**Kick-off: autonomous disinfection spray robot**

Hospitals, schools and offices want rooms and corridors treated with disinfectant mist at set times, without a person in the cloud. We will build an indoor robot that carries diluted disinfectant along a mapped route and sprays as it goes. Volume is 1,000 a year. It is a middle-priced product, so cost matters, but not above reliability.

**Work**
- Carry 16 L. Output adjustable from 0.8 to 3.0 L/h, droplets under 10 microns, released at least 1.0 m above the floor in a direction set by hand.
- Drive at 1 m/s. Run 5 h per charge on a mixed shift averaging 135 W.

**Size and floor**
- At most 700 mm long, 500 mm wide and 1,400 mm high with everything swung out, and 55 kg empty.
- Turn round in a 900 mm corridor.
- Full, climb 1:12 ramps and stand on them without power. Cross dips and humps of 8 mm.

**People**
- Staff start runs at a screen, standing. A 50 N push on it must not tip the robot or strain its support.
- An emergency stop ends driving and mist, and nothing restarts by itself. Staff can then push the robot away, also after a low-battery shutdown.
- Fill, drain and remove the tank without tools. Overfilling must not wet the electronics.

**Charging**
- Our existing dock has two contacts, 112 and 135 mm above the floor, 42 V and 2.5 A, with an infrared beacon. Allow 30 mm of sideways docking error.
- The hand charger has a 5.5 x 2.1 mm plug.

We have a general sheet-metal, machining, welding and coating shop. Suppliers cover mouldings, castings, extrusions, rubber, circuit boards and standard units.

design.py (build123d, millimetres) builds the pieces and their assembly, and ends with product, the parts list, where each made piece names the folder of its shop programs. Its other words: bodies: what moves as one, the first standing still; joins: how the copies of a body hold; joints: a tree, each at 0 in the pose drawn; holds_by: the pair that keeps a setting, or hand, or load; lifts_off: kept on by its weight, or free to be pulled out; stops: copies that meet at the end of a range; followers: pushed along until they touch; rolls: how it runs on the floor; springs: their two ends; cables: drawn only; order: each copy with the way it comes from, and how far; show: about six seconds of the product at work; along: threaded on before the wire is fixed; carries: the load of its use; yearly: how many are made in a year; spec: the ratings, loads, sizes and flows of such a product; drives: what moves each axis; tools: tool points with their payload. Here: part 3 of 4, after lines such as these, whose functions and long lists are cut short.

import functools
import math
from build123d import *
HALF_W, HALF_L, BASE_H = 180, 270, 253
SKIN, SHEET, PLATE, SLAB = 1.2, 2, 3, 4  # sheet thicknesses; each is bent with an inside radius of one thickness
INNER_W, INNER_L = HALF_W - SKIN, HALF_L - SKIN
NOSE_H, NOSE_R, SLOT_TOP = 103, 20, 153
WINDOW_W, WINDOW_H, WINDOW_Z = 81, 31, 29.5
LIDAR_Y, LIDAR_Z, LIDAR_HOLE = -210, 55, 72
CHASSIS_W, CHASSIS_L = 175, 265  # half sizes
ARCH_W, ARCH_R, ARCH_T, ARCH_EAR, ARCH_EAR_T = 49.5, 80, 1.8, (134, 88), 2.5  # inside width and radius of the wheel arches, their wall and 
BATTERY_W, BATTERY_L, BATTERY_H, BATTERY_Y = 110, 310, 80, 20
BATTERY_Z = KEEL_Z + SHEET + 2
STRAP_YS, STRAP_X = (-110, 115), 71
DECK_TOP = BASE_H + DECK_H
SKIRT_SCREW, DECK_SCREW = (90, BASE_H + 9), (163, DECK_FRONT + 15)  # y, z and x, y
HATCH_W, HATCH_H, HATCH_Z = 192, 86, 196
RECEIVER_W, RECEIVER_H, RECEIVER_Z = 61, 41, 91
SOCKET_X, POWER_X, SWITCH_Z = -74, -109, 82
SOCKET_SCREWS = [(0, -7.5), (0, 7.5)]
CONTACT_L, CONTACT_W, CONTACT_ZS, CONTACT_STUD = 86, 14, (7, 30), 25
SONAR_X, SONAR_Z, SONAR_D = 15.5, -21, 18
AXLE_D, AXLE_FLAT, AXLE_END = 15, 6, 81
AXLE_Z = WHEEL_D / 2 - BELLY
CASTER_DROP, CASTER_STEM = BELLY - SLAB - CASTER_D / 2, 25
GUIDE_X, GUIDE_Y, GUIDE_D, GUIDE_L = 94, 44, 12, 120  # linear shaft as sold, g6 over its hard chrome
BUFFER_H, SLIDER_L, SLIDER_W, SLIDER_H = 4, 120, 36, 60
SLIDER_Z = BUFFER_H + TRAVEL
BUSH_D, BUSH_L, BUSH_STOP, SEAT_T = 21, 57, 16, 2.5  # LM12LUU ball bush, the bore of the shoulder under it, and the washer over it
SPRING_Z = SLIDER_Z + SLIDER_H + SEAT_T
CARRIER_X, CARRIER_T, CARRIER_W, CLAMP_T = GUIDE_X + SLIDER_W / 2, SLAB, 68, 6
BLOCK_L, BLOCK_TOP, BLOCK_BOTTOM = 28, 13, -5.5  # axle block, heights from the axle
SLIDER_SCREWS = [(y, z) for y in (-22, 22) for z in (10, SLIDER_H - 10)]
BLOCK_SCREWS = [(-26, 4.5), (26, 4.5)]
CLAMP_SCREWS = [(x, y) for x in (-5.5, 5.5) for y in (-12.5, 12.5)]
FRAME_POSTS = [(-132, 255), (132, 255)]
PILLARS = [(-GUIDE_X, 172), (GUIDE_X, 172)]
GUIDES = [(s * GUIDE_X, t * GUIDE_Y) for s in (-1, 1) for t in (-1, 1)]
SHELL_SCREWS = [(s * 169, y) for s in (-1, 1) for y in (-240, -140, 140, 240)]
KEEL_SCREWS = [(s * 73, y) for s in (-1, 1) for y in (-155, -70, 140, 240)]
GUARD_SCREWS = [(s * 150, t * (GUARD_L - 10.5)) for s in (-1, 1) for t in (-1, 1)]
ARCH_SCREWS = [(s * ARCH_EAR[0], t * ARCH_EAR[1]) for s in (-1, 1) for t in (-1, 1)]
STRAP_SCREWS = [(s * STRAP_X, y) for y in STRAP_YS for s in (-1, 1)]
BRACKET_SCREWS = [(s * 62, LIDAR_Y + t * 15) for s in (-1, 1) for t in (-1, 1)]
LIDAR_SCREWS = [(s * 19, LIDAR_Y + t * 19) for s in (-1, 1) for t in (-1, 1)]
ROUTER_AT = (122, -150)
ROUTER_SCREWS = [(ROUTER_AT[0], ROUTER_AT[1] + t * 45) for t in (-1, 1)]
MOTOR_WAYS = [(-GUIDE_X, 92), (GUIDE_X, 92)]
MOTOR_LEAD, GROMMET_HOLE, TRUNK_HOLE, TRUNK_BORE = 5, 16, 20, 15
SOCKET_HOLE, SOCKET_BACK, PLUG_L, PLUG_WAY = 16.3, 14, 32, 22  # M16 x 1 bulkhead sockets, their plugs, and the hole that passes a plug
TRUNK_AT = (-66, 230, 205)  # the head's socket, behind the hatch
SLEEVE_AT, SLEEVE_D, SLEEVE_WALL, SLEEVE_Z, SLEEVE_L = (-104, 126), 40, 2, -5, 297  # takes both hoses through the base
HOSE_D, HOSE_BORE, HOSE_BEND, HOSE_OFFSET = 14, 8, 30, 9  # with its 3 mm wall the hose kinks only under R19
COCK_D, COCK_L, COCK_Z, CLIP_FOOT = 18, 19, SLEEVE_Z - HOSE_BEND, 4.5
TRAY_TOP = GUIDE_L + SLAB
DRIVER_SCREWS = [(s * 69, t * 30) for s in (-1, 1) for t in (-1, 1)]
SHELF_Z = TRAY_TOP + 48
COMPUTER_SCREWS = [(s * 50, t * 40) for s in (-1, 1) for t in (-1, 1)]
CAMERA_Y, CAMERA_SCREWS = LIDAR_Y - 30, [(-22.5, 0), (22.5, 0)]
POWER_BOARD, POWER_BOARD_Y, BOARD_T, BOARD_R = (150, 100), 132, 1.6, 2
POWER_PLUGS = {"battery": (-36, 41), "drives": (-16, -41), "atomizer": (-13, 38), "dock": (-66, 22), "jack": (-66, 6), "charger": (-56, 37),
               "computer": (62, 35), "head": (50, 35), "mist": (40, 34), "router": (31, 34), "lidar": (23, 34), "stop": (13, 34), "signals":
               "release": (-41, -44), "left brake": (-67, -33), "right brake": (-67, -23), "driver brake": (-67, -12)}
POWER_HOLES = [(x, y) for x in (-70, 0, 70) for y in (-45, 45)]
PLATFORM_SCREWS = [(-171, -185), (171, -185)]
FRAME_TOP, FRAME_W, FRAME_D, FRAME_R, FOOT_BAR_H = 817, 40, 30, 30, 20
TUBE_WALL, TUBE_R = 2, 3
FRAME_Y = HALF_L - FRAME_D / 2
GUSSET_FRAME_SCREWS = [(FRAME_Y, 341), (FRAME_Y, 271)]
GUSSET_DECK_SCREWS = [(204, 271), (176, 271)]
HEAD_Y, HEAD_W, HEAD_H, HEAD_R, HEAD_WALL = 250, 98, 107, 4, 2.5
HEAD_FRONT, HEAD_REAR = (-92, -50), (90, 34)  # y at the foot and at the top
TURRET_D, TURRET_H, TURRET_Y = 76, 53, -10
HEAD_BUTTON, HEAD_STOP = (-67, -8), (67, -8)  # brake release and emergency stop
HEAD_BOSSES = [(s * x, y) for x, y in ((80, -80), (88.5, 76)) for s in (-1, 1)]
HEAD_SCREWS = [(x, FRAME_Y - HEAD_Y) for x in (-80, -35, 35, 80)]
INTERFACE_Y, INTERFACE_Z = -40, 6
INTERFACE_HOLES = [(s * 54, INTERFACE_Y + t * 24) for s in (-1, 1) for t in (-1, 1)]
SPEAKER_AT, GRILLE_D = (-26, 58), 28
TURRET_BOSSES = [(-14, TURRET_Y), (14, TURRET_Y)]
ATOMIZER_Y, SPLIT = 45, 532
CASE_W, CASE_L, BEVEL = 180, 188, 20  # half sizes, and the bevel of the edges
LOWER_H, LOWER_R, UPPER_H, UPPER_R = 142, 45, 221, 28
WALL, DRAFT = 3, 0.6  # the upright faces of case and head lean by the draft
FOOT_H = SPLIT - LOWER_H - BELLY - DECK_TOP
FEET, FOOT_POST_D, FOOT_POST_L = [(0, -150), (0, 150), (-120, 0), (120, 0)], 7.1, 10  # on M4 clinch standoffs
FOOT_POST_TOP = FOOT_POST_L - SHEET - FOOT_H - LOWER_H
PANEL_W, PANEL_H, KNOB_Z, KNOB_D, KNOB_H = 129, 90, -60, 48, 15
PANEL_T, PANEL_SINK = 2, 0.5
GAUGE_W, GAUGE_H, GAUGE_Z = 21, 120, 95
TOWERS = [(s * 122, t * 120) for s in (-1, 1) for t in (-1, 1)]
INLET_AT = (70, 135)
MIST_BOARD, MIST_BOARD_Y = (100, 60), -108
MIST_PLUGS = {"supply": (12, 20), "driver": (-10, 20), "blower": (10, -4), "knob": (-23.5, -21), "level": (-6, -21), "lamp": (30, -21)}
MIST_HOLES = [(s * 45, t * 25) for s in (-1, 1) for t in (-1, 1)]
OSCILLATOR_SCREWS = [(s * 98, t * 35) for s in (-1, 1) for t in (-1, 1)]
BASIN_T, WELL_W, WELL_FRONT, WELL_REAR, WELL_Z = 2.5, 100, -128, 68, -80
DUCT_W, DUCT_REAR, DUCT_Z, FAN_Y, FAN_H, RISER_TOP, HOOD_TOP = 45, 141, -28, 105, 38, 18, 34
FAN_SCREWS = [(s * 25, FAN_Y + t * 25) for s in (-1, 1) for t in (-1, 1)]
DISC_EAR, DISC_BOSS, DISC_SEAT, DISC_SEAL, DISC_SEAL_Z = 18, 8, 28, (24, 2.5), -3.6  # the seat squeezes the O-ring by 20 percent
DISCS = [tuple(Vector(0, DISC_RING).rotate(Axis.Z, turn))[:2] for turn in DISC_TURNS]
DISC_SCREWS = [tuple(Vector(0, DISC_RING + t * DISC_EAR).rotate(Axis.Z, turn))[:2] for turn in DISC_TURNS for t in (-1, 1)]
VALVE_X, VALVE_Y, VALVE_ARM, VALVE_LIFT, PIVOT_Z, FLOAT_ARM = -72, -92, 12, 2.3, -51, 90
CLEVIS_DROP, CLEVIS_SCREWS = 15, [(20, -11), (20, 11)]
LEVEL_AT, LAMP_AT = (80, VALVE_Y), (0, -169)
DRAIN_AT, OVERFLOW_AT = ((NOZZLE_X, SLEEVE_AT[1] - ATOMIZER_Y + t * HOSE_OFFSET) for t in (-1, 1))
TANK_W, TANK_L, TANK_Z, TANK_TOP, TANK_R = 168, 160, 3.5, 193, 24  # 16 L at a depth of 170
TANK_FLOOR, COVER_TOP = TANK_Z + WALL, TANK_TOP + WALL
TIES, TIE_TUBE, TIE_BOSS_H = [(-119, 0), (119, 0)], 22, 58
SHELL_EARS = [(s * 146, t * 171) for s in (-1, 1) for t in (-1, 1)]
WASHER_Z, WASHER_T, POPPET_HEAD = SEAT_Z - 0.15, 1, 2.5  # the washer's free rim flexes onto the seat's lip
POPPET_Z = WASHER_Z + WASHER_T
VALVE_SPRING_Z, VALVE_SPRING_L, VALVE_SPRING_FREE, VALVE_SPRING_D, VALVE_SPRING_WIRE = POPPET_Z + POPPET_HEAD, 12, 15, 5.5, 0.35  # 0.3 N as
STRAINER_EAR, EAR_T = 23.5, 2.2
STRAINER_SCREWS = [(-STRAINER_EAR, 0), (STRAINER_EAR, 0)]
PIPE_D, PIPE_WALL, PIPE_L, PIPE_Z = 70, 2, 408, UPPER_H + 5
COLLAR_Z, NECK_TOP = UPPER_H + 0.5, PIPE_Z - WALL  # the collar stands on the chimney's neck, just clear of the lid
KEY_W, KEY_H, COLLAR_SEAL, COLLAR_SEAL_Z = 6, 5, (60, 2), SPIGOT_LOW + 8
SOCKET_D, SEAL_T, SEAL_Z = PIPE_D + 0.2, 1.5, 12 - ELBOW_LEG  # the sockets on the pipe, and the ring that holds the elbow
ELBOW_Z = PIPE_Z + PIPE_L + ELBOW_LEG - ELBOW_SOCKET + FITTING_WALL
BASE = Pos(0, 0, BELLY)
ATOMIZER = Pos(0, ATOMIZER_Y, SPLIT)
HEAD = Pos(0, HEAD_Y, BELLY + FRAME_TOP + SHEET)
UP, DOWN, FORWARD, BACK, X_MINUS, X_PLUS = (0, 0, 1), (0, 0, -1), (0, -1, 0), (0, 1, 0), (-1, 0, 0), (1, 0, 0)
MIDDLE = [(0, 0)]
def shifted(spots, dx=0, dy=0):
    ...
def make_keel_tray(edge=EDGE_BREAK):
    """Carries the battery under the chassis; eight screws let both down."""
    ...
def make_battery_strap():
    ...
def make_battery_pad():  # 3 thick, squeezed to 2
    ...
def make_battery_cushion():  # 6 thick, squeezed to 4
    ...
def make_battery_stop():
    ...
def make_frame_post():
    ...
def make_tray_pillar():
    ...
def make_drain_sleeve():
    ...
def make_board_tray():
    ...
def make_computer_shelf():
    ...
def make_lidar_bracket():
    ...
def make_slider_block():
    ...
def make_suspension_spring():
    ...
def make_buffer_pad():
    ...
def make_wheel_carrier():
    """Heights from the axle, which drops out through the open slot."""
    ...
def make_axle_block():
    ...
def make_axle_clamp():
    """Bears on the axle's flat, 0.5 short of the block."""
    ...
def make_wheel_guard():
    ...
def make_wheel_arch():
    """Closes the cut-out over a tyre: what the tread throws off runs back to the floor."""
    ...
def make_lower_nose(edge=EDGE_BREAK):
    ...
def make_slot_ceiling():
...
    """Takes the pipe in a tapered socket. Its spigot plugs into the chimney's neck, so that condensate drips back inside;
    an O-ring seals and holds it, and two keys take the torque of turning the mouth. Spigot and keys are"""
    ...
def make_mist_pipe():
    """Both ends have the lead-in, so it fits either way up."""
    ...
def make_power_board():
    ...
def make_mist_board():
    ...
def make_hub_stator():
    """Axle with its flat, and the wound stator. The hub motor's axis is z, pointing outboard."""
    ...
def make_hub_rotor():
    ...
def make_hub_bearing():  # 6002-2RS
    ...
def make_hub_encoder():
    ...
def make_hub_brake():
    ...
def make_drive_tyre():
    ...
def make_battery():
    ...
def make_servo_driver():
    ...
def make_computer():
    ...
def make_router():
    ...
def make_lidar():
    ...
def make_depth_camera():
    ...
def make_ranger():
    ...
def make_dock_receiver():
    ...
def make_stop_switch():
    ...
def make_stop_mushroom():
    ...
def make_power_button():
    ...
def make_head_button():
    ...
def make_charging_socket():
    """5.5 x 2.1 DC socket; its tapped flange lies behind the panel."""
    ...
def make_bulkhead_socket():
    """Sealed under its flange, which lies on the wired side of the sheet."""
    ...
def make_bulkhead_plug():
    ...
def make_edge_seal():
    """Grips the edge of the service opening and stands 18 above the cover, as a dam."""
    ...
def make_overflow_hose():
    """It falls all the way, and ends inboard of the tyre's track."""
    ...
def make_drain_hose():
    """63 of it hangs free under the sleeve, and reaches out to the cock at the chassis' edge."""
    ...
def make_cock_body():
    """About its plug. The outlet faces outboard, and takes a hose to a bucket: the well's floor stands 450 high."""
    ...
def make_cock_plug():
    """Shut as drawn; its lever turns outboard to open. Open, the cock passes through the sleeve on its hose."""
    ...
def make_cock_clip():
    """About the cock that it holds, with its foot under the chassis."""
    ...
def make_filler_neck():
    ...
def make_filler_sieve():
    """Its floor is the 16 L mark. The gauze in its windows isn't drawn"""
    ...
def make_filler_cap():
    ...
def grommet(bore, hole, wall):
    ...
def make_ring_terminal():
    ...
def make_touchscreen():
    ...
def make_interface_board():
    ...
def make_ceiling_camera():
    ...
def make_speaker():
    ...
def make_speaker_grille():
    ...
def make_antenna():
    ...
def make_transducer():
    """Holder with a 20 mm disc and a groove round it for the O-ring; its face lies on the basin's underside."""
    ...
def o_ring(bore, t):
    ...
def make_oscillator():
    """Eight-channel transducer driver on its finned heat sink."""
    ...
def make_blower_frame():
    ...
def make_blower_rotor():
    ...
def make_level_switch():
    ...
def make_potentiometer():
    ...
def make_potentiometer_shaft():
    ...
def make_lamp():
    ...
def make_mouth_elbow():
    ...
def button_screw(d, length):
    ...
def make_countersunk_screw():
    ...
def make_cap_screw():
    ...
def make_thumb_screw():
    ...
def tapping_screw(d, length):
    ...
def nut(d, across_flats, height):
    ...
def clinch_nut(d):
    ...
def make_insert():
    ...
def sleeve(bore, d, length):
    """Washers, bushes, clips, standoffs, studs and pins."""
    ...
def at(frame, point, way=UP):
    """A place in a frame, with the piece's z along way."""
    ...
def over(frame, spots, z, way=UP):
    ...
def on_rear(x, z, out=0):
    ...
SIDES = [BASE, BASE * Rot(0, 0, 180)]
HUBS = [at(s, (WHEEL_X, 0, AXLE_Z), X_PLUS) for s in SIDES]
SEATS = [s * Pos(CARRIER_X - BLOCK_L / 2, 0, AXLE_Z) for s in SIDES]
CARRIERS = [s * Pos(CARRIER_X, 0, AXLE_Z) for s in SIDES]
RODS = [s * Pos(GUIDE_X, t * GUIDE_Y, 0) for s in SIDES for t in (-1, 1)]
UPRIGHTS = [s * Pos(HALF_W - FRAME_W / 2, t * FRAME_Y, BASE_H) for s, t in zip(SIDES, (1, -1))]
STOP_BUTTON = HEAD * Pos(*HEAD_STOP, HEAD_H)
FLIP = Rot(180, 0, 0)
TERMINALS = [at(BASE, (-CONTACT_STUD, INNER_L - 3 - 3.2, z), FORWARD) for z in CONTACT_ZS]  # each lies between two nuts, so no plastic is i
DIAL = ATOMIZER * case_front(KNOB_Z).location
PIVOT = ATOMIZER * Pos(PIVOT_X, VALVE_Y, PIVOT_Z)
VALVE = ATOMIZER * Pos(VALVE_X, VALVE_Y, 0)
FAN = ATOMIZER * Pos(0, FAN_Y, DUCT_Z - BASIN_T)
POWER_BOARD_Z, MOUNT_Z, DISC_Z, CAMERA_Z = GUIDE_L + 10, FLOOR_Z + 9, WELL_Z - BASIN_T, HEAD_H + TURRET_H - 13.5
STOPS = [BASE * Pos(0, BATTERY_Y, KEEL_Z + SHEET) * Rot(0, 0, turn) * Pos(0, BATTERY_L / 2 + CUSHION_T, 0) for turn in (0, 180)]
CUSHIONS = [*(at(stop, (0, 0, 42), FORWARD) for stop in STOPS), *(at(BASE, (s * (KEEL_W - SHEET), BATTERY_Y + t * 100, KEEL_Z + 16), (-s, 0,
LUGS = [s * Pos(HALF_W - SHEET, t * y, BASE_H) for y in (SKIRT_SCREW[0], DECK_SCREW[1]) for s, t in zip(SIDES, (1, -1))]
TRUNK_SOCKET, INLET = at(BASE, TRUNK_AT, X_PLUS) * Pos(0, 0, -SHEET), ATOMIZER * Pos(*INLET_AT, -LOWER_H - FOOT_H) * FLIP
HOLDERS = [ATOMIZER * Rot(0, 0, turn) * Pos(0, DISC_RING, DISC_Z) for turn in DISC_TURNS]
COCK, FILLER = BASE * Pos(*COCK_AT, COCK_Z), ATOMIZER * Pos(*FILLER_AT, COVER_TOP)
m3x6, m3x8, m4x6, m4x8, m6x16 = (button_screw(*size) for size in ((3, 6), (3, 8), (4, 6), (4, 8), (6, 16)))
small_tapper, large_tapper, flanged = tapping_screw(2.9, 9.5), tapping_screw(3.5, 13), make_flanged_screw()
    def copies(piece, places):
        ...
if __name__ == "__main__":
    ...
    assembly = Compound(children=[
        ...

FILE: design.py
        *copies(sleeve(GUIDE_D + 0.04, BUSH_D - 0.01, BUSH_L), [r * Pos(0, 0, SLIDER_Z + SLIDER_H - BUSH_L) for r in RODS]),  # Ball bush
        *copies(sleeve(13, 24, SEAT_T), [r * Pos(0, 0, SLIDER_Z + SLIDER_H) for r in RODS]),  # Spring seat
        *copies(make_suspension_spring(), [r * Pos(0, 0, SPRING_Z) for r in RODS]),  # Suspension spring
        *copies(make_slider_block(), [s * Pos(GUIDE_X, 0, SLIDER_Z) for s in SIDES]),  # Slider block
        *copies(make_wheel_carrier(), CARRIERS),  # Wheel carrier
        *copies(m6x16, [at(c, (CARRIER_T, y, z), X_PLUS) for c in CARRIERS for y, z in shifted(SLIDER_SCREWS, dy=SLIDER_Z - AXLE_Z) + BLOCK_SCREWS]),  # Carrier screw
        *copies(make_axle_block(), SEATS),  # Axle block
        *copies(make_buffer_pad(), [s * Pos(-2, 0, BLOCK_TOP) for s in SEATS]),  # Buffer pad
        *copies(make_axle_clamp(), [s * Pos(0, 0, -AXLE_FLAT) for s in SEATS]),  # Axle clamp
        *copies(button_screw(5, 16), [p for s in SEATS for p in over(s, CLAMP_SCREWS, -AXLE_FLAT - CLAMP_T, DOWN)]),  # Clamp screw
        *copies(make_hub_stator(), HUBS),  # Hub stator
        *copies(make_hub_encoder(), HUBS),  # Hub encoder
        *copies(make_hub_brake(), HUBS),  # Hub brake
        *copies(make_hub_bearing(), [h * Pos(0, 0, z) for h in HUBS for z in (-21, 12)]),  # Hub bearing
        *copies(make_hub_rotor(), HUBS),  # Hub rotor
        *copies(make_drive_tyre(), HUBS),  # Drive tyre
        *copies(make_wheel_guard(), [s * Pos(CHASSIS_W, 0, -SLAB) for s in SIDES]),  # Wheel guard
        *copies(m4x6, over(BASE, GUARD_SCREWS, -SLAB - SHEET, DOWN)),  # Guard screw
        *copies(make_wheel_arch(), SIDES),  # Wheel arch
        *copies(m4x6, over(BASE, ARCH_SCREWS, ARCH_EAR_T)),  # Arch screw
        *copies(make_frame_post(), over(BASE, FRAME_POSTS, 0)),  # Frame post
        *copies(make_tray_pillar(), over(BASE, PILLARS, 0)),  # Tray pillar
        *copies(flanged, over(BASE, GUIDES + PILLARS + FRAME_POSTS, -SLAB, DOWN)),  # Post screw
        BASE * make_keel_tray(),  # Keel tray-1
        *copies(make_battery_stop(), STOPS),  # Battery stop
        *copies(make_battery_cushion(), CUSHIONS),  # Battery cushion
        *copies(m4x6, over(BASE, KEEL_SCREWS, -SLAB - SHEET, DOWN)),  # Keel screw
        BASE * Pos(0, BATTERY_Y, BATTERY_Z) * make_battery(),  # Battery-1
        *copies(make_battery_strap(), over(BASE, [(0, y) for y in STRAP_YS], 0)),  # Battery strap

        *copies(make_battery_pad(), [at(BASE, (0, y, z), way) for z, way in ((BATTERY_Z + BATTERY_H + 2, DOWN), (BATTERY_Z - 2, UP)) for y in STRAP_YS]),  # Battery pad
        BASE * Pos(*ROUTER_AT, 0) * make_router(),  # Router-1
        BASE * Pos(0, LIDAR_Y, 0) * make_lidar_bracket(),  # Lidar bracket-1
        *copies(m4x6, over(BASE, STRAP_SCREWS + ROUTER_SCREWS + BRACKET_SCREWS, SHEET)),  # Chassis screw
        BASE * Pos(0, LIDAR_Y, LIDAR_Z) * make_lidar(),  # Lidar-1
        *copies(m3x8, over(BASE, LIDAR_SCREWS, LIDAR_Z - SHEET, DOWN)),  # Lidar screw
        at(BASE, (0, CAMERA_Y, WINDOW_Z), FORWARD) * make_depth_camera(),  # Depth camera-1
        *copies(button_screw(3, 5), [at(BASE, (x, CAMERA_Y + SHEET, WINDOW_Z), BACK) for x, _ in CAMERA_SCREWS]),  # Depth camera screw
        BASE * Pos(0, 0, GUIDE_L) * make_board_tray(),  # Board tray-1
        *copies(sleeve(3, 4.2, 10), over(BASE, shifted(POWER_HOLES, dy=POWER_BOARD_Y), GUIDE_L)),  # Tray standoff
        BASE * Pos(0, POWER_BOARD_Y, POWER_BOARD_Z) * make_power_board(),  # Power board-1
        *copies(m3x6, over(BASE, shifted(POWER_HOLES, dy=POWER_BOARD_Y), POWER_BOARD_Z + BOARD_T)),  # Power board screw
        BASE * Pos(0, 0, TRAY_TOP) * make_servo_driver(),  # Servo driver-1
        *copies(m4x8, over(BASE, DRIVER_SCREWS, TRAY_TOP + 3)),  # Driver screw
        BASE * Pos(0, 0, TRAY_TOP) * make_computer_shelf(),  # Computer shelf-1
        BASE * Pos(0, 0, SHELF_Z) * make_computer(),  # Computer-1
        *copies(m3x8, over(BASE, COMPUTER_SCREWS, SHELF_Z - SHEET, DOWN)),  # Computer screw
        *copies(flanged, over(BASE, GUIDES, TRAY_TOP + SHEET) + over(BASE, PILLARS, TRAY_TOP)),  # Tray screw
        BASE * Pos(*SLEEVE_AT, SLEEVE_Z) * make_drain_sleeve(),  # Drain sleeve-1
        BASE * make_lower_nose(),  # Lower nose-1
        BASE * Pos(0, 0, NOSE_H - SKIN) * make_slot_floor(),  # Slot floor-1
        BASE * Pos(0, 0, NOSE_H) * make_slot_wall(),  # Slot wall-1
        BASE * Pos(0, 0, SLOT_TOP) * make_slot_ceiling(),  # Slot ceiling-1
        BASE * make_top_cover(),  # Top cover-1
        *copies(make_deck_lug(), LUGS),  # Deck lug
        BASE * Pos(TRUNK_AT) * make_socket_bracket(),  # Socket bracket-1
        BASE * Pos(0, 0, BASE_H) * make_edge_seal(),  # Edge seal-1
        BASE * make_rear_panel(),  # Rear panel-1
        *copies(clinch_nut(4), over(BASE, SHELL_SCREWS, SKIN)),  # Shell nut
        *copies(m4x8, over(BASE, SHELL_SCREWS, -SLAB, DOWN)),  # Shell screw
        *copies(clinch_nut(4), [at(BASE, (s * (HALF_W - SHEET - SKIN), *SKIRT_SCREW), (-s, 0, 0)) for s in (1, -1)]),  # Tab nut
        *copies(clinch_nut(3), over(BASE, DECK_SCREWS, DECK_TOP - SHEET - SKIN, DOWN)),  # Lug nut
        *copies(clinch_nut(3), over(BASE, PLATFORM_SCREWS, BASE_H - SKIN, DOWN)),  # Platform nut
        *copies(make_cap_screw(), over(BASE, PLATFORM_SCREWS, BASE_H)),  # Platform screw
        at(BASE, (0, -INNER_L, WINDOW_Z), BACK) * make_nose_window(),  # Nose window-1
        on_rear(0, HATCH_Z) * make_vented_hatch(),  # Vented hatch-1
        *copies(clinch_nut(3), [on_rear(x, HATCH_Z + z, -SKIN) * FLIP for x, z in HATCH_SCREWS]),  # Hatch nut
        *copies(m3x6, [on_rear(x, HATCH_Z + z, SKIN) for x, z in HATCH_SCREWS]),  # Hatch screw
        STOP_BUTTON * make_stop_switch(),  # Emergency stop switch-1
        STOP_BUTTON * make_stop_mushroom(),  # Emergency stop button-1
        on_rear(POWER_X, SWITCH_Z) * make_power_button(),  # Power button-1
        *copies(nut(22, 25, 4), [on_rear(POWER_X, SWITCH_Z, -SKIN) * FLIP, STOP_BUTTON * Pos(0, 0, -HEAD_WALL) * FLIP]),  # Switch nut
        on_rear(SOCKET_X, SWITCH_Z) * make_charging_socket(),  # Charging socket-1
        *copies(button_screw(2, 5), over(on_rear(SOCKET_X, SWITCH_Z), SOCKET_SCREWS, 0)),  # Socket screw
        on_rear(0, RECEIVER_Z) * make_dock_receiver(),  # Dock receiver-1
        on_rear(0, SONAR_Z) * make_ranger(),  # Ultrasonic sensor-1
        *copies(make_contact_insulator(), [on_rear(0, z) for z in CONTACT_ZS]),  # Contact insulator
        *copies(make_contact_strip(), [on_rear(0, z, 3) for z in CONTACT_ZS]),  # Contact strip
        *copies(make_contact_backing(), [on_rear(0, z, -SKIN - 3) for z in CONTACT_ZS]),  # Contact backing
        *copies(sleeve(0, 4, 20), [on_rear(x, z, 3 + PLATE) * FLIP for x, z in CONTACT_HOLES]),  # Contact stud
        *copies(nut(4, 7, 3.2), [t * Pos(0, 0, -3.2) for t in TERMINALS]),  # Terminal nut
        *copies(make_ring_terminal(), TERMINALS),  # Ring terminal
        *copies(nut(4, 7, 5), [t * Pos(x, 0, z) for t in TERMINALS for x, z in ((0, 0.8), (2 * CONTACT_STUD, -3.2))]),  # Contact nut
        TRUNK_SOCKET * make_bulkhead_socket(),  # Trunk socket-1
        TRUNK_SOCKET * make_bulkhead_plug(),  # Trunk plug-1
        INLET * make_bulkhead_socket(),  # Atomizer socket-1
        INLET * make_bulkhead_plug(),  # Atomizer plug-1
        *copies(sleeve(16, 20, 3), [place * Pos(0, 0, SHEET) for place in (TRUNK_SOCKET, INLET)]),  # Bulkhead nut
        BASE * make_deck(),  # Deck-1
        *copies(sleeve(4, FOOT_POST_D, FOOT_POST_L), over(ATOMIZER, FEET, FOOT_POST_TOP - FOOT_POST_L)),  # Foot standoff
        *copies(clinch_nut(3), [at(BASE, (s * (HALF_W - SHEET), y, z), (-s, 0, 0)) for s in (1, -1) for y, z in GUSSET_DECK_SCREWS]),  # Deck nut
        *copies(m3x6, over(BASE, DECK_SCREWS, DECK_TOP)),  # Deck screw
        *copies(m4x8, [at(BASE, (s * HALF_W, *SKIRT_SCREW), (s, 0, 0)) for s in (1, -1)]),  # Skirt screw
        BASE * Pos(*SLEEVE_AT, DECK_TOP - SHEET) * grommet(SLEEVE_D, SLEEVE_D + 4, SHEET),  # Sleeve grommet-1
        *copies(make_side_upright(), UPRIGHTS),  # Side upright
        *copies(make_nut_bar(), [u * Pos(FRAME_W / 2 - TUBE_WALL, 0, 0) for u in UPRIGHTS]),  # Nut bar
        BASE * Pos(0, FRAME_Y, BASE_H + FOOT_BAR_H) * make_middle_upright(),  # Middle upright-1
        BASE * Pos(0, FRAME_Y, BASE_H + FOOT_BAR_H / 2) * make_foot_bar(),  # Foot bar-1
        BASE * Pos(0, FRAME_Y, FRAME_TOP - FRAME_W) * make_top_channel(),  # Top channel-1
        BASE * Pos(0, FRAME_Y, FRAME_TOP - FRAME_W) * make_top_band(),  # Top band-1
        *copies(m6x16, over(BASE, FRAME_POSTS, BASE_H + TUBE_WALL)),  # Frame bolt
        BASE * Pos(0, FRAME_Y, BASE_H - SKIN) * grommet(TRUNK_BORE - 3, PLUG_WAY, SKIN + TUBE_WALL),  # Foot grommet-1
        BASE * Pos(HALF_W, 0, 0) * make_left_gusset(),  # Left gusset-1
        BASE * Pos(-HALF_W, 0, 0) * make_right_gusset(),  # Right gusset-1
        *copies(make_countersunk_screw(), [at(BASE, (s * (HALF_W + PLATE), y, z), (s, 0, 0)) for s in (1, -1) for y, z in GUSSET_FRAME_SCREWS + GUSSET_DECK_SCREWS]),  # Gusset screw
        HEAD * make_head_plate(),  # Head plate-1
        *copies(clinch_nut(4), over(HEAD, HEAD_SCREWS, -2 * SHEET, DOWN)),  # Band nut
        *copies(m4x8, over(HEAD, HEAD_SCREWS, 0)),  # Head plate screw
        BASE * Pos(0, FRAME_Y, FRAME_TOP - SHEET) * grommet(TRUNK_BORE, TRUNK_HOLE, 2 * SHEET),  # Head grommet-1
        *copies(sleeve(3, 4.2, 8), over(HEAD, INTERFACE_HOLES, -SHEET)),  # Head standoff
        HEAD * Pos(0, INTERFACE_Y, INTERFACE_Z) * make_interface_board(),  # Interface board-1
        *copies(m3x6, over(HEAD, INTERFACE_HOLES, INTERFACE_Z + BOARD_T)),  # Interface screw
        HEAD * Pos(*SPEAKER_AT, 0) * make_speaker(),  # Speaker-1
        HEAD * Pos(*SPEAKER_AT, -SHEET) * make_speaker_grille(),  # Speaker grille-1
        HEAD * make_head_housing(),  # Head housing-1
        *copies(large_tapper, over(HEAD, HEAD_BOSSES, -SHEET, DOWN)),  # Head screw
        HEAD * slope(*HEAD_REAR).location * make_touchscreen(),  # Touchscreen-1
        HEAD * slope(*HEAD_FRONT).location * make_face_panel(),  # Face panel-1
        HEAD * slope(*HEAD_FRONT).location * Pos(0, 25, -HEAD_WALL) * FLIP * make_antenna(),  # Antenna-1
        HEAD * Pos(0, TURRET_Y, CAMERA_Z) * make_ceiling_camera(),  # Ceiling camera-1
        *copies(small_tapper, over(HEAD, TURRET_BOSSES, CAMERA_Z - BOARD_T, DOWN)),  # Ceiling camera screw
        HEAD * Pos(0, TURRET_Y, HEAD_H + TURRET_H - 1) * make_camera_window(),  # Camera window-1
        HEAD * Pos(*HEAD_BUTTON, HEAD_H) * make_head_button(),  # Head button-1
        HEAD * Pos(*HEAD_BUTTON, HEAD_H - HEAD_WALL) * FLIP * nut(16, 19, 3),  # Head button nut-1
        *copies(make_foot(), over(ATOMIZER, FEET + TOWERS, -LOWER_H - FOOT_H)),  # Foot
        ATOMIZER * make_lower_housing(),  # Lower housing-1
        *copies(sleeve(4.3, 12, 1), over(ATOMIZER, FEET, FOOT_POST_TOP)),  # Foot washer
        *copies(m4x8, over(ATOMIZER, FEET, FOOT_POST_TOP + 1)),  # Foot screw
        DIAL * Pos(0, 0, -PANEL_SINK) * make_control_panel(),  # Control panel-1
        DIAL * make_potentiometer(),  # Potentiometer-1
        DIAL * make_potentiometer_shaft(),  # Potentiometer shaft-1
        DIAL * Pos(0, 0, PANEL_T - PANEL_SINK) * nut(10, 16, 5),  # Potentiometer nut-1
        DIAL * Pos(0, 0, PANEL_T) * make_knob(),  # Knob-1
        ATOMIZER * Pos(0, MIST_BOARD_Y, MOUNT_Z) * make_mist_board(),  # Mist board-1
        ATOMIZER * Pos(0, 0, MOUNT_Z) * make_oscillator(),  # Transducer driver-1
        *copies(small_tapper, over(ATOMIZER, shifted(MIST_HOLES, dy=MIST_BOARD_Y), MOUNT_Z + BOARD_T) + over(ATOMIZER, OSCILLATOR_SCREWS, MOUNT_Z + 2)),  # Dry bay screw
        ATOMIZER * make_basin(),  # Basin-1
        *copies(large_tapper, over(ATOMIZER, TOWERS, 0)),  # Basin screw
        *copies(make_insert(), over(ATOMIZER, TIES, TIE_BOSS_H)),  # Basin insert
        ATOMIZER * make_basin_gasket(),  # Basin gasket-1
        *copies(make_transducer(), HOLDERS),  # Transducer
        *copies(o_ring(*DISC_SEAL), [holder * Pos(0, 0, DISC_SEAL_Z) for holder in HOLDERS]),  # Transducer seal
        *copies(small_tapper, over(ATOMIZER, DISC_SCREWS, DISC_Z - 10, DOWN)),  # Transducer screw
        FAN * make_blower_frame(),  # Blower-1
        FAN * make_blower_rotor(),  # Blower rotor-1
        *copies(tapping_screw(3.5, 45), over(ATOMIZER, FAN_SCREWS, DUCT_Z - BASIN_T - FAN_H, DOWN)),  # Blower screw
        ATOMIZER * Pos(*LEVEL_AT, WELL_Z) * make_level_switch(),  # Level switch-1
        ATOMIZER * Pos(*LEVEL_AT, DISC_Z) * FLIP * nut(8, 13, 4),  # Level switch nut-1
        ATOMIZER * Pos(*LAMP_AT, 0) * make_lamp(),  # Tank lamp-1
        ATOMIZER * Pos(*LAMP_AT, -BASIN_T) * FLIP * nut(8, 13, 4),  # Lamp nut-1
        ATOMIZER * make_overflow_hose(),  # Overflow hose-1
        ATOMIZER * make_drain_hose(),  # Drain hose-1
        *copies(sleeve(HOSE_D - 0.2, HOSE_D + 2, 6), [*over(ATOMIZER, [OVERFLOW_AT, DRAIN_AT], DISC_Z - 11), at(COCK, (COCK_L / 2 + 5, 0, 0), X_PLUS)]),  # Hose clip
        COCK * make_cock_body(),  # Drain cock-1
        COCK * make_cock_plug(),  # Drain cock plug-1
        COCK * make_cock_clip(),  # Cock clip-1
        at(COCK, (0, 0, -SLAB - CLIP_FOOT - COCK_Z), DOWN) * m4x8,  # Cock screw-1
        PIVOT * make_float_clevis(),  # Float clevis-1
        *copies(small_tapper, over(PIVOT, CLEVIS_SCREWS, 1 - CLEVIS_DROP)),  # Clevis screw
        PIVOT * make_float_lever(),  # Float lever-1
        at(PIVOT, (0, -8, 0), BACK) * sleeve(0, 3, 16),  # Float pin-1
        ATOMIZER * make_tank(),  # Tank-1
        VALVE * Pos(0, 0, POPPET_Z) * make_poppet(),  # Valve poppet-1
        VALVE * Pos(0, 0, WASHER_Z) * make_valve_washer(),  # Valve washer-1
        VALVE * Pos(0, 0, VALVE_SPRING_Z) * make_valve_spring(),  # Valve spring-1
        VALVE * Pos(0, 0, TANK_FLOOR) * make_strainer(),  # Strainer-1
        *copies(small_tapper, over(VALVE, STRAINER_SCREWS, TANK_FLOOR + EAR_T)),  # Strainer screw
        ATOMIZER * Pos(0, 0, TANK_TOP) * make_tank_cover(),  # Tank cover-1
        FILLER * make_filler_neck(),  # Filler neck-1
        FILLER * make_filler_sieve(),  # Filler sieve-1
        FILLER * make_filler_cap(),  # Filler cap-1
        *copies(sleeve(6.4, 18, 1.6), over(ATOMIZER, TIES, COVER_TOP)),  # Tank washer
        *copies(make_thumb_screw(), over(ATOMIZER, TIES, COVER_TOP + 1.6)),  # Tank bolt
        ATOMIZER * make_tank_shell(),  # Tank shell-1
        *copies(large_tapper, over(ATOMIZER, SHELL_EARS, TANK_TOP, DOWN)),  # Tank shell screw
        ATOMIZER * case_front(GAUGE_Z).offset(-1.5).location * make_level_window(),  # Level window-1
        ATOMIZER * make_lid(),  # Lid-1
        ATOMIZER * Pos(0, 0, COLLAR_Z) * make_collar(),  # Collar-1
        ATOMIZER * Pos(0, 0, COLLAR_SEAL_Z) * o_ring(*COLLAR_SEAL),  # Collar seal-1
        ATOMIZER * Pos(0, 0, PIPE_Z) * make_mist_pipe(),  # Mist pipe-1
        ATOMIZER * Pos(0, 0, ELBOW_Z) * make_mouth_elbow(),  # Mouth elbow-1
        ATOMIZER * Pos(0, 0, ELBOW_Z + SEAL_Z) * o_ring(PIPE_D - 0.3, SEAL_T),  # Mouth seal-1
    ])


# ================================================================ harness
PLUG_H = {"battery": 15, "drives": 15, **dict.fromkeys(("atomizer", "dock", "jack", "power", "computer", "head"), 10), "driver": 6, "lamp": 6, "level": 4.5}  # XT60, VH, PH and ZH; XH stands 7


def cable(d, frame, *corners, finish="black rubber", moving=None):
    """Straight runs between the corners, with bends of a little over three diameters. moving: the body that carries its first end."""
    points = [(frame * Pos(corner)).position for corner in corners]
    ways = [(b - a).normalized() for a, b in zip(points, points[1:])]
    stations = [(points[0], ways[0])]
    for corner, before, after in zip(points[1:], ways, ways[1:]):
        reach = 3.2 * d * math.tan(math.radians(before.get_angle(after)) / 2)
        stations += [(corner - before * reach, before), (corner + after * reach, after)]
    stations.append((points[-1], ways[-1]))
    return {"d": d, "finish": finish, "through": [[moving if moving and k < 3 else "base", [round(v, 2) for v in p], [round(v, 3) for v in way]] for k, (p, way) in enumerate(stations)]}


def power_plug(name, rise, aside=0):
    """The plug's top and the corner above it."""
    x, y = POWER_PLUGS[name]
    return [(x + aside, y + POWER_BOARD_Y, z) for z in (POWER_BOARD_Z + BOARD_T + PLUG_H.get(name, 7), rise)]


def mist_plug(name, rise):
    x, y = MIST_PLUGS[name]
    return [(x, y + MIST_BOARD_Y, z) for z in (MOUNT_Z + BOARD_T + PLUG_H.get(name, 7), rise)]


def seen_from_base(frame, *corners):
    return [tuple((BASE.inverse() * frame * Pos(corner)).position) for corner in corners]


def riser(x, y, low, high):
    return [(x, y, low), (x, y, high)]


DRIVER_Y, DRIVER_Z, COMPUTER_Y, PORT_Z, ROUTER_Y = 46, TRAY_TOP + 19, 55, SHELF_Z + 19, ROUTER_AT[1] + 38  # faces with the units' sockets
TRUNK_Y, TRUNK_X, MODULE_TOP, LOOM_Z = FRAME_Y - HEAD_Y, 3, INTERFACE_Z + BOARD_T + 9, DISC_Z - 16
FACE, SCREEN = HEAD * slope(*HEAD_FRONT).location, slope(*HEAD_REAR).location
BATTERY_TOP, INLET_Y, INLET_LOW, INLET_TOP = BATTERY_Z + BATTERY_H, INLET_AT[1] + ATOMIZER_Y, DECK_TOP - PLUG_L, SOCKET_BACK - LOWER_H - FOOT_H
TRUNK_BACK, TRUNK_FRONT, SOCKET_Z = TRUNK_AT[0] - SHEET - SOCKET_BACK, TRUNK_AT[0] - SHEET + PLUG_L, MOUNT_Z + 15


def service_loop(x, y, lane):
    """From a transducer round a loop beside the well to its socket: 300 of slack, so that the basin lifts out and stands on edge, still plugged."""
    return cable(2, ATOMIZER, *riser(x, y, DISC_Z - 10, DISC_Z - 19), *riser(112, lane, DISC_Z - 19, -15), *riser(150, lane, -15, SOCKET_Z), (96, lane, SOCKET_Z), finish="yellow rubber")


def to_trunk_socket(aside, up):
    """Round to the wired side of the head's socket."""
    x, y, z = TRUNK_BACK - 20 + aside, TRUNK_AT[1] + aside, TRUNK_AT[2] + up
    return [(x, 172 - aside, z), (x, y, z), (TRUNK_BACK, y, z)]


def from_trunk_plug(aside, up, x, dy):
    """A drip loop behind the hatch, with 150 of slack, and up through the frame's foot."""
    y, z, low = TRUNK_AT[1] + aside, TRUNK_AT[2] + up, TRUNK_AT[2] - 42 - up
    return [(TRUNK_FRONT, y, z), *riser(TRUNK_FRONT + 19 + up, y, z, low), (x, FRAME_Y + dy, low)]


CABLES = [
    # Battery, charging and rear panel
    cable(7, BASE, *power_plug("battery", 185), *riser(-36, 222, 185, 75), *riser(-36, 160, 75, BATTERY_TOP)),
    cable(3, BASE, (-24, COMPUTER_Y, 196), *riser(-24, 205, 196, 64), *riser(-24, 160, 64, BATTERY_TOP)),
    cable(3, BASE, *power_plug("charger", PORT_Z), (-48, 100, PORT_Z), (-48, COMPUTER_Y, PORT_Z)),
    cable(2, BASE, *power_plug("inhibit", 173), *riser(SOCKET_X + 2, 232, 173, SWITCH_Z + 2), (SOCKET_X + 2, HALF_L - 13, SWITCH_Z + 2)),
    *[cable(2.5, BASE, *power_plug("dock", 158, 2 * s), *riser(2 * s - 66, 212, 158, z), *seen_from_base(terminal, (2 * s - 66 + CONTACT_STUD, 0, 2), (-16, 0, 2)), finish=finish)
      for s, z, terminal, finish in zip((-1, 1), CONTACT_ZS, TERMINALS, ("black rubber", "red rubber"))],
    cable(4, BASE, *power_plug("jack", 178), *riser(SOCKET_X, 205, 178, SWITCH_Z), (SOCKET_X, HALF_L - 13, SWITCH_Z)),
    cable(4, BASE, *power_plug("power", 168), *riser(POWER_X, 215, 168, SWITCH_Z), (POWER_X, HALF_L - 32, SWITCH_Z)),
    cable(3, BASE, (10, COMPUTER_Y, 196), *riser(10, 232, 196, RECEIVER_Z), (10, HALF_L - 20, RECEIVER_Z)),
    cable(3, BASE, (18, COMPUTER_Y, 196), *riser(18, 244, 196, SONAR_Z), (18, INNER_L - 14, SONAR_Z)),
    # Drives: each motor's lead leaves the hollow axle and loops back to its grommet
    cable(6, BASE, *power_plug("drives", 183), *riser(26, 78, 183, DRIVER_Z), (26, DRIVER_Y, DRIVER_Z)),
    cable(2, BASE, *power_plug("driver stop", 162), *riser(8, 72, 162, DRIVER_Z), (8, DRIVER_Y, DRIVER_Z)),
    # Brakes: the driver's output goes to the power board, and from there a pair joins each motor's lead at its plug
    *[cable(2, BASE, *power_plug(name, rise), *riser(x, y, rise, DRIVER_Z), (x, DRIVER_Y, DRIVER_Z))
      for name, rise, x, y in (("driver brake", 166, -36, 66), ("left brake", 156, 46, 64), ("right brake", 161, -46, 62))],
    *[cable(MOTOR_LEAD, BASE, (s * AXLE_END, 0, AXLE_Z), (s * 64.5, 0, AXLE_Z), (s * 66, 64, AXLE_Z - 8), *riser(s * GUIDE_X, MOTOR_WAYS[0][1], AXLE_Z - 8, DRIVER_Z + 2), (s * 50, 70, DRIVER_Z + 2),
            (s * 50, DRIVER_Y, DRIVER_Z + 2), moving=f"{hand} carrier") for s, hand in ((1, "left"), (-1, "right"))],
    cable(3, BASE, (10, -DRIVER_Y, DRIVER_Z), *riser(10, -75, DRIVER_Z, PORT_Z), (10, -COMPUTER_Y, PORT_Z)),
    # Computer, router, lidar and depth camera
    cable(4, BASE, *power_plug("computer", PORT_Z), (56, 100, PORT_Z), (56, COMPUTER_Y, PORT_Z)),
    cable(3, BASE, *power_plug("signals", PORT_Z + 5), (28, COMPUTER_Y, PORT_Z + 5)),
    cable(3, BASE, *power_plug("router", 166), *riser(122, 110, 166, 78), *riser(122, -96, 78, 11), (122, ROUTER_Y, 11)),
    cable(3, BASE, *power_plug("lidar", 174), *riser(127, 133, 174, 84), (127, -112, 84), (8, -150, 84), (8, LIDAR_Y + 33, 84)),
    cable(4, BASE, (-8, -COMPUTER_Y, PORT_Z), *riser(-8, -125, PORT_Z, 84), (-8, LIDAR_Y + 33, 84)),
    cable(4, BASE, (-30, -COMPUTER_Y, PORT_Z), *riser(-30, -110, PORT_Z, 62), *riser(0, -164, 62, WINDOW_Z), (0, CAMERA_Y, WINDOW_Z)),
    cable(4.5, BASE, (40, -COMPUTER_Y, PORT_Z), (40, -74, PORT_Z), *riser(106, -69, PORT_Z, 11), (106, ROUTER_Y, 11), finish="blue rubber"),
    # To the socket behind the hatch, and from its plug up the middle upright. The plugs at the head's end are under 9 across, and pass every way
    cable(4, BASE, *power_plug("head", TRUNK_AT[2] + 3), *to_trunk_socket(0, 3)),
    cable(4.5, BASE, (-TRUNK_X, COMPUTER_Y, TRUNK_AT[2] - 3), (-TRUNK_X, 172, TRUNK_AT[2] - 3), *to_trunk_socket(0, -3), finish="blue rubber"),
    cable(2, BASE, (134, ROUTER_Y, 11), *riser(134, -98, 11, 90), *riser(134, 60, 90, 218), (0, 140, 218), *to_trunk_socket(4, 0)),
    cable(2, BASE, *power_plug("release", TRUNK_AT[2]), (-41, 176, TRUNK_AT[2]), *to_trunk_socket(-4, 0)),
    cable(2, BASE, *power_plug("stop", 185), *to_trunk_socket(0, -6.5)),
    *[cable(d, BASE, *from_trunk_plug(0, up, x, 0), *seen_from_base(HEAD, (x, TRUNK_Y, 42), *riser(x, -35, 42, MODULE_TOP)), finish=finish)
      for d, up, x, finish in ((4, -3, -TRUNK_X, "black rubber"), (4.5, 3, TRUNK_X, "blue rubber"))],
    cable(2, BASE, *from_trunk_plug(4, 0, 0, 4), *seen_from_base(HEAD, (0, TRUNK_Y + 4, 62)), *seen_from_base(FACE, (0, 25, -25), (0, 25, -HEAD_WALL - 1))),
    *[cable(2, BASE, *from_trunk_plug(-4, up, up, -4), *seen_from_base(HEAD, (up, TRUNK_Y - 4, 52), *riser(*button, 52, HEAD_H - length)))
      for up, button, length in ((-2.2, HEAD_BUTTON, 26), (0, HEAD_STOP, 38))],
    cable(3, HEAD, *riser(28, -28, MODULE_TOP, 36), *[tuple((SCREEN * Pos(-28, 0, z)).position) for z in (-30, -5.5)]),
    cable(3, HEAD, *riser(-12, -22, MODULE_TOP, CAMERA_Z - BOARD_T)),
    cable(2, HEAD, *riser(-20, -24, MODULE_TOP, 30), *riser(SPEAKER_AT[0] + 5, SPEAKER_AT[1], 30, 15)),
    # To the plug under the deck, which is reached through the hatch, and from its socket into the dry bay
    cable(5, BASE, *power_plug("atomizer", 226), *riser(INLET_AT[0] - 3, INLET_Y + 2, 226, INLET_LOW)),
    cable(3, BASE, *power_plug("mist", 216), *riser(INLET_AT[0] + 3, INLET_Y + 2, 216, INLET_LOW)),
    cable(3, BASE, (46, COMPUTER_Y, 197), *riser(INLET_AT[0], INLET_Y - 4, 197, INLET_LOW)),

    cable(5, ATOMIZER, *riser(INLET_AT[0] - 3, INLET_AT[1], INLET_TOP, LOOM_Z - 8), (60, 85, LOOM_Z - 8), (60, 60, SOCKET_Z), (60, 40, SOCKET_Z)),
    cable(4, ATOMIZER, *riser(INLET_AT[0] + 3, INLET_AT[1], INLET_TOP, LOOM_Z - 8), (128, 60, MOUNT_Z + 6), (128, -60, MOUNT_Z + 6), *mist_plug("supply", LOOM_Z - 3)[::-1]),
    cable(3, ATOMIZER, *mist_plug("driver", LOOM_Z), *riser(40, -33, LOOM_Z, MOUNT_Z + 19)),
    cable(3, ATOMIZER, *mist_plug("knob", LOOM_Z), *riser(0, -155, LOOM_Z, KNOB_Z - 8), (0, WALL + 12.6 - CASE_L, KNOB_Z - 8)),
    # What hangs on the basin goes the long way round its left side, and ends in a plug
    *[service_loop(x, y, math.copysign(24 - x / 12, y)) for x, y in DISCS],
    cable(3, ATOMIZER, *mist_plug("blower", LOOM_Z - 9), (160, -66, LOOM_Z - 9), *riser(160, FAN_Y - 10, LOOM_Z - 9, DUCT_Z - 20), (30, FAN_Y - 10, DUCT_Z - 20)),
    cable(3, ATOMIZER, *mist_plug("level", LOOM_Z - 13), *riser(145, -98, LOOM_Z - 13, -20), *riser(112, VALVE_Y, -20, LOOM_Z - 5), *riser(*LEVEL_AT, LOOM_Z - 5, WELL_Z - 13)),
    cable(3, ATOMIZER, *mist_plug("lamp", LOOM_Z), *riser(145, -160, LOOM_Z, -26), *riser(*LAMP_AT, -26, -12)),
]

# ================================================================ the product
def some(name, last, first=1):
    return [f"{name}-{k}" for k in range(first, last + 1)]


def made(name, material, finish, **more):
    return {name: {"folder": name.lower().replace(" ", "_"), "material": material, "finish": finish, **more}}


def bought(name, what, finish=None, grams=None, **more):
    return {name: {"bought": what, **({"finish": finish} if finish else {}), **({"grams": grams} if grams else {}), **more}}


def stock(what, *names, **more):
    return {name: entry for name in names for entry in bought(name, what, **more).values()}


def male(d, pitch, z0, z1):
    return [{"male": True, "d": d, "pitch": pitch, "from": [0, 0, z0], "to": [0, 0, z1]}]


def female(d, pitch, depth, spots=MIDDLE):
    return [{"male": False, "d": d, "pitch": pitch, "from": [x, y, 0], "to": [x, y, depth]} for x, y in spots]


def put(names, way=UP, travel=30, **more):
    return {"put": [names] if isinstance(names, str) else names, "from": way, "travel": travel, **more}


def group(name, first, *steps):
    return {"group": name, "steps": [{"put": [first] if isinstance(first, str) else first}, *steps]}


def spot(place, *point):
    return [round(v, 3) for v in (place * Pos(*point or (0, 0, 0))).position]


def axis_of(place):
    return [round(v, 5) for v in place.z_axis.direction]


def pairs(firsts, seconds, how):
    """Joins, one to one, or all to one."""
    return [[a, b, how] for a, b in zip(firsts, [seconds] * len(firsts) if isinstance(seconds, str) else seconds)]


def carrier_steps(k, hand):
    out = X_PLUS if k == 1 else X_MINUS
    return [group(f"{hand} carrier", f"Slider block-{k}", put(some("Ball bush", 2 * k, 2 * k - 1), UP, 65), put(some("Spring seat", 2 * k, 2 * k - 1), UP, 10), put(f"Wheel carrier-{k}", out), put(some("Carrier screw", 6 * k - 2, 6 * k - 5), out),
                  put(f"Axle block-{k}", DOWN), put(some("Carrier screw", 6 * k, 6 * k - 1), out), put(f"Buffer pad-{k}", UP, 5)), put(f"@{hand} carrier", out, 110)]


def hub_unit(k):
    return [f"Hub stator-{k}", f"Hub encoder-{k}", f"Hub brake-{k}", *some("Hub bearing", 2 * k, 2 * k - 1), f"Hub rotor-{k}", f"Drive tyre-{k}"]


STEEL, STRONG_STEEL, SOFT_STEEL, BAR_STEEL, ALLOY, SHEET_ALLOY = "mild steel S235", "structural steel S355", "steel DC01", "free-cutting steel 11SMnPb30", "aluminium 6061-T6", "aluminium 5052-H32"
WHITE, BLACK, WHITE_PLASTIC, DARK = "#eceef0 paint", "#1c1c1e paint", "#f2f2f2 plastic", "#333538 plastic"
HUB_MOTOR = "150 mm brushless hub servo motor, 36 V 150 W, 3.5 N m rated, 7 N m peak, with 1024-line encoder, Hall sensors, thermistor and spring-applied 4 N m brake 36 V 8 W that lifts from 26 V"
CASTER = "75 mm hooded swivel castor, M12 x 25 stem, double ball race, polyurethane tread, 60 kg"
BLOWER = "waterproof fan 60 x 60 x 38 with brushless motor 12 V 4 W and Hall sensor"
STOP_SWITCH = "22 mm emergency stop button, latching, normally closed, 3 A"
POTENTIOMETER = "24 mm potentiometer 10k, 270 degrees, with locating lug and 6 mm knurled split shaft"
DRAIN_COCK = "quarter-turn in-line PP plug cock with 8 mm hose nozzles"
FILLER_SET = "weld-in PP filler neck, 84 bore, with 0.2 mm basket sieve and screw cap with splash-proof vent"
PLUG_THREAD = [{"male": False, "d": 16, "pitch": 1, "from": [0, 0, 6.5], "to": [0, 0, 12]}]
HANDS, CORNERS = ("left", "right"), ("front right", "front left", "rear right", "rear left")
FRONT_OUT, REAR_OUT, DIAL_OUT = axis_of(slope(*HEAD_FRONT).location), axis_of(slope(*HEAD_REAR).location), axis_of(DIAL)

product = {
    "name": "Autonomous disinfection spray robot",
    "yearly": 1000,
    "pieces": {  # the dark panes are smoked, not opaque: the cameras see through them, and the lit column in the clear tank's bay shows through the level window
        **made("Chassis plate", STEEL, BLACK), **made("Keel tray", SOFT_STEEL, BLACK), **made("Battery strap", SOFT_STEEL, BLACK),
        **made("Battery pad", "foam", "black foam"), **made("Battery cushion", "foam", "black foam"), **made("Battery stop", SOFT_STEEL, BLACK), **made("Frame post", BAR_STEEL, "zinc steel"),
        **made("Tray pillar", BAR_STEEL, "zinc steel"), **made("Board tray", SHEET_ALLOY, "aluminium"), **made("Computer shelf", SHEET_ALLOY, "aluminium"),
        **made("Lidar bracket", SOFT_STEEL, BLACK), **made("Guide rod", "hardened shaft steel", "chrome"), **made("Slider block", ALLOY, "aluminium"),
        **made("Drain sleeve", "PVC", "#55585c plastic"), **made("Suspension spring", "spring steel", "blackened steel"),
        **made("Buffer washer", "rubber NR", "black rubber"), **made("Buffer pad", "rubber NR", "black rubber"), **made("Wheel carrier", STRONG_STEEL, "blackened steel"),
        **made("Axle block", ALLOY, "aluminium"), **made("Axle clamp", STRONG_STEEL, "blackened steel"), **made("Wheel guard", STEEL, BLACK),
        **made("Wheel arch", "PP", "black plastic"), **made("Socket bracket", SOFT_STEEL, WHITE), **made("Deck lug", SOFT_STEEL, WHITE), **made("Lower nose", SOFT_STEEL, WHITE),
        **made("Slot floor", SOFT_STEEL, WHITE), **made("Slot wall", SOFT_STEEL, WHITE), **made("Slot ceiling", SOFT_STEEL, WHITE),
        **made("Top cover", SOFT_STEEL, WHITE), **made("Rear panel", SOFT_STEEL, WHITE),
        **made("Vented hatch", SOFT_STEEL, WHITE), **made("Nose window", "acrylic", DARK), **made("Deck", SOFT_STEEL, WHITE),
        **made("Contact strip", "brass C260", "brass"), **made("Contact insulator", "PBT-GF30 V0", "black plastic"), **made("Contact backing", "acetal (POM)", "black plastic"),
        **made("Side upright", STEEL, WHITE), **made("Middle upright", STEEL, WHITE), **made("Foot bar", STEEL, WHITE), **made("Top channel", SOFT_STEEL, WHITE),
        **made("Top band", SOFT_STEEL, WHITE), **made("Nut bar", STEEL, WHITE), **made("Left gusset", STEEL, WHITE), **made("Right gusset", STEEL, WHITE),
        **made("Head plate", SOFT_STEEL, WHITE), **made("Head housing", "ABS", WHITE_PLASTIC), **made("Face panel", "acrylic", "#d9fbfb plastic"),
        **made("Camera window", "acrylic", "#55585c plastic"), **made("Foot", "rubber EPDM", "black rubber"), **made("Lower housing", "ABS", WHITE_PLASTIC),
        **made("Control panel", "acrylic", DARK), **made("Knob", "ABS", WHITE_PLASTIC), **made("Basin", "PP", "#55585c plastic"), **made("Basin gasket", "foam", "black foam"),
        **made("Float clevis", "stainless steel 316", "stainless steel"), **made("Float lever", "PP", "white plastic"), **made("Tank", "PP", "clear", set=True),
        **made("Tank cover", "PP", "white plastic"),
        **made("Valve poppet", "PP", "white plastic"), **made("Valve washer", "silicone", "white silicone"), **made("Valve spring", "stainless steel 316", "stainless steel"),
        **made("Strainer", "PP", "white plastic"), **made("Tank shell", "ABS", WHITE_PLASTIC), **made("Level window", "acrylic", DARK), **made("Lid", "ABS", "#4a4c4f plastic"),
        **made("Collar", "PVC", WHITE_PLASTIC), **made("Mist pipe", "PVC", WHITE_PLASTIC), **bought("Mouth elbow", "45 degree push-fit socket elbow for 70 mm pipe", WHITE_PLASTIC, 80, material="PVC"),
        **made("Power board", "FR4", "green"), **made("Mist board", "FR4", "green"),
        **bought("Hub stator", HUB_MOTOR, "blackened steel", 1150), **bought("Hub rotor", HUB_MOTOR, BLACK, 950), **bought("Drive tyre", HUB_MOTOR, "black rubber", 330),
        **bought("Hub bearing", HUB_MOTOR, "steel", 30), **bought("Hub encoder", HUB_MOTOR, "green plastic", 25), **bought("Hub brake", HUB_MOTOR, "blackened steel", 280),
        **bought("Ball bush", "sealed linear ball bush LM12LUU, 12 x 21 x 57", "steel", 80),
        **bought("Caster stem", CASTER, "blackened steel", 170, threads=male(12, 1.75, 0, CASTER_STEM)), **bought("Caster fork", CASTER, "black plastic", 220), **bought("Caster wheel", CASTER, "#262628 rubber", 130),
        **bought("Battery", "lithium-ion battery 37 V 20 Ah (740 Wh), 30 A, with protection board that cuts off at 27 V, thermistor, CAN charge gauge, and XT60 lead from its top", "#2f62b5 plastic", 5000),
        **bought("Servo driver", "dual hub servo driver 24-48 V, 15 A a channel, 30 A peak, CAN, with stop input and a 1 A brake output at the supply's voltage", BLACK, 450),
        **bought("Computer", "fanless navigation computer 12 V 20 W with inertial sensor, CAN, six isolated 2k2 inputs for 9 to 24 V and four isolated 0.5 A outputs", "aluminium", 850, threads=female(3, 0.5, 7, COMPUTER_SCREWS)),
        **bought("Router", "wireless router 12 V 3 W with coaxial antenna socket", "black plastic", 130),
        **bought("Lidar", "2D lidar scanner 270 degrees, 25 m, 12 V 3 W", "black plastic", 220, threads=female(3, 0.5, 7, shifted(LIDAR_SCREWS, dy=-LIDAR_Y))),
        **bought("Depth camera", "depth camera 90 x 25 x 25, USB 5 V 2 W", "black plastic", 75, threads=female(3, 0.5, 4, CAMERA_SCREWS)),
        **bought("Ultrasonic sensor", "twin ultrasonic ranger 40 kHz, 5 V 0.1 W", "light grey plastic", 20),
        **bought("Dock receiver", "snap-in infrared dock receiver 5 V 0.1 W", DARK, 30, material="ABS"),
        **bought("Emergency stop switch", STOP_SWITCH, "black plastic", 35, threads=male(22, 1, 0, -12)), **bought("Emergency stop button", STOP_SWITCH, "#d22b2b plastic", 10),
        **bought("Power button", "22 mm latching push button switch, 48 V 3 A", WHITE_PLASTIC, 30, threads=male(22, 1, 0, -12)),
        **bought("Head button", "16 mm momentary push button switch, 48 V 2 A", "#4f7a45 plastic", 15, threads=male(16, 1, 0, -12)),
        **bought("Switch nut", "panel nut M22 x 1", "steel", 5, threads=female(22, 1, 4)), **bought("Head button nut", "panel nut M16 x 1", "steel", 3, threads=female(16, 1, 3)),
        **bought("Trunk socket", "sealed M16 bulkhead socket with leads: 6 power contacts 5 A, 4 data contacts, 1 coaxial", "chrome", 20, threads=male(16, 1, 0, 12)),
        **bought("Atomizer socket", "sealed M16 bulkhead socket with leads: 2 power contacts 10 A, 6 signal contacts", "chrome", 20, threads=male(16, 1, 0, 12)),
        **bought("Trunk plug", "keyed M16 cable plug: 6 power contacts 5 A, 4 data contacts, 1 coaxial", "black plastic", 20, threads=PLUG_THREAD),
        **bought("Atomizer plug", "keyed M16 cable plug: 2 power contacts 10 A, 6 signal contacts", "black plastic", 20, threads=PLUG_THREAD),
        **bought("Bulkhead nut", "slotted ring nut M16 x 1", "chrome", 3, threads=female(16, 1, 3)),
        **bought("Edge seal", "EPDM edge seal for 1.2 mm sheet with an 18 mm upstand, joined into a frame", "black rubber", 110, material="rubber EPDM"),
        **bought("Speaker grille", "self-adhesive 28 mm speaker grille with dust cloth", "black plastic", 2, material="ABS"),
        **bought("Grommet", "split rubber grommet for 5 mm cable and a 16 hole in 4 mm plate", "black rubber", 2, material="rubber"),
        **bought("Sleeve grommet", "rubber grommet for 40 mm pipe and a 44 hole in 2 mm sheet", "black rubber", 3, material="rubber EPDM"), **bought("Head grommet", "rubber grommet for a 20 hole in 4 mm plate", "black rubber", 2, material="rubber"),
        **bought("Foot grommet", "split rubber grommet for a 12 mm loom and a 22 hole in 3 mm sheet", "black rubber", 3, material="rubber EPDM"),
        **bought("Ring terminal", "tinned copper crimp ring terminal M4 for 1.5 mm2", "silver", 1, material="copper"),
        **bought("Touchscreen", "7 inch touchscreen display 1024 x 600 with bonded cover glass, 5 V 3 W", "#141416 plastic", 220),
        **bought("Interface board", "Android interface computer module 12 V 6 W", "green plastic", 90),
        **bought("Ceiling camera", "USB camera module 5 V 0.7 W", "black plastic", 12), **bought("Speaker", "40 mm speaker 4 ohm 3 W with adhesive gasket", "black plastic", 30),
        **bought("Antenna", "adhesive 2.4 GHz antenna", "black plastic", 2),
        **bought("Transducer", "ultrasonic mist transducer, 20 mm coated disc in its holder, 1.7 MHz, 24 W, 0.38 L/h", "light grey plastic", 12, material="PP"),
        **bought("Transducer seal", "ORING 24x2.5", "black rubber", material="rubber FKM"), **bought("Mouth seal", "ORING 69.5x1.5", "white silicone", material="silicone"),
        **bought("Collar seal", "ORING 60x2", "white silicone", material="silicone"),
        **bought("Transducer driver", "potted eight-channel 1.7 MHz transducer driver 30-42 V 200 W on heat sink, with keyed sockets, PWM input and thermal cut-out", "aluminium", 620),
        **bought("Blower", BLOWER, "black plastic", 90), **bought("Blower rotor", BLOWER, "black plastic", 30),
        **bought("Level switch", "reed float switch M8 with seal, 50 V 0.5 A", "white plastic", 10, material="PP", threads=male(8, 1, 0, -13)),
        **bought("Potentiometer", POTENTIOMETER, "zinc steel", 18, threads=male(10, 0.75, -WALL, 7)), **bought("Potentiometer shaft", POTENTIOMETER, "aluminium", 2),
        **bought("Tank lamp", "sealed M8 panel LED, red and green, common cathode, 2 V 20 mA, 15 degree beam", "green", 3, threads=male(8, 1, 0, -12)),
        **bought("Overflow hose", "thick-walled silicone hose 8 x 14, 372 long", "white silicone", 45, material="silicone", tube=HOSE_D),
        **bought("Drain hose", "thick-walled silicone hose 8 x 14, 420 long", "white silicone", 51, material="silicone", tube=HOSE_D),
        **bought("Hose clip", "spring band hose clip for 14 mm hose", "stainless steel", 1.5, material="stainless steel 304"),
        **bought("Drain cock", DRAIN_COCK, "black plastic", 5, material="PP"), **bought("Drain cock plug", DRAIN_COCK, "black plastic", 3, material="PP"),
        **bought("Cock clip", "snap-in pipe clip for 18 mm, with distance foot", "black plastic", 5, material="PP"),
        **bought("Filler neck", FILLER_SET, "white plastic", 16, material="PP"), **bought("Filler sieve", FILLER_SET, "white plastic", 17, material="PP"),
        **bought("Filler cap", FILLER_SET, "black plastic", 27, material="PP"),
        # The screws' thread lock is a dry nylon patch, which doesn't craze the plastics near it
        **stock("ISO7380 M6x16 with thread lock", "Carrier screw", "Frame bolt", finish="blackened steel"),
        **stock("flanged button head screw M6 x 16 to ISO 7380-2, with thread lock", "Post screw", "Tray screw", finish="blackened steel", grams=5.5, threads=male(6, 1, 0, -16)),
        **bought("Tank bolt", "knurled thumb screw M6 x 150, tightened by hand", "stainless steel", 45, material="stainless steel 316", threads=male(6, 1, -126, -150)),
        **stock("INSERT M6x10", "Basin insert", finish="stainless steel", material="stainless steel 303"),
        **stock("ISO7089 M12", "Spring seat"), **bought("Tank washer", "large washer 6.4 x 18 x 1.6 to ISO 7093", "stainless steel", 2.8, material="stainless steel 316"),
        **stock("ISO7380 M5x16 with thread lock", "Clamp screw", finish="blackened steel"), **stock("ISO7380 M4x6 with thread lock", "Keel screw", "Chassis screw", "Guard screw", "Arch screw", finish="blackened steel"),
        **stock("ISO7380 M4x8 with thread lock", "Driver screw", "Shell screw", "Skirt screw", "Head plate screw", finish="blackened steel"),
        **stock("ISO7380 M4x8 with thread lock", "Foot screw", "Cock screw", finish="stainless steel"), **stock("ISO7380 M3x8 with thread lock", "Lidar screw", "Computer screw"),
        **stock("ISO7380 M3x6 with thread lock", "Power board screw", "Hatch screw", "Interface screw", "Deck screw"), **stock("ISO7380 M3x5 with thread lock", "Depth camera screw"),
        **stock("ISO10642 M3x8 with thread lock", "Gusset screw"), **stock("ISO4762 M3x6 with thread lock", "Platform screw"),
        **stock("TAPPING 2.9x9.5", "Ceiling camera screw", "Dry bay screw", "Transducer screw", finish="stainless steel"),
        **stock("TAPPING 2.9x9.5", "Clevis screw", "Strainer screw", finish="stainless steel", material="stainless steel 316"),
        **stock("TAPPING 3.5x13", "Head screw", "Basin screw", "Tank shell screw", finish="stainless steel"), **stock("TAPPING 3.5x45", "Blower screw", finish="stainless steel"),
        **stock("CLINCH M4", "Shell nut", "Tab nut", "Band nut"), **stock("CLINCH M3", "Platform nut", "Hatch nut", "Deck nut", "Lug nut"),
        **stock("STANDOFF M3x10", "Tray standoff"), **stock("STANDOFF M3x8", "Head standoff"), **stock("STANDOFF M4x10", "Foot standoff"),
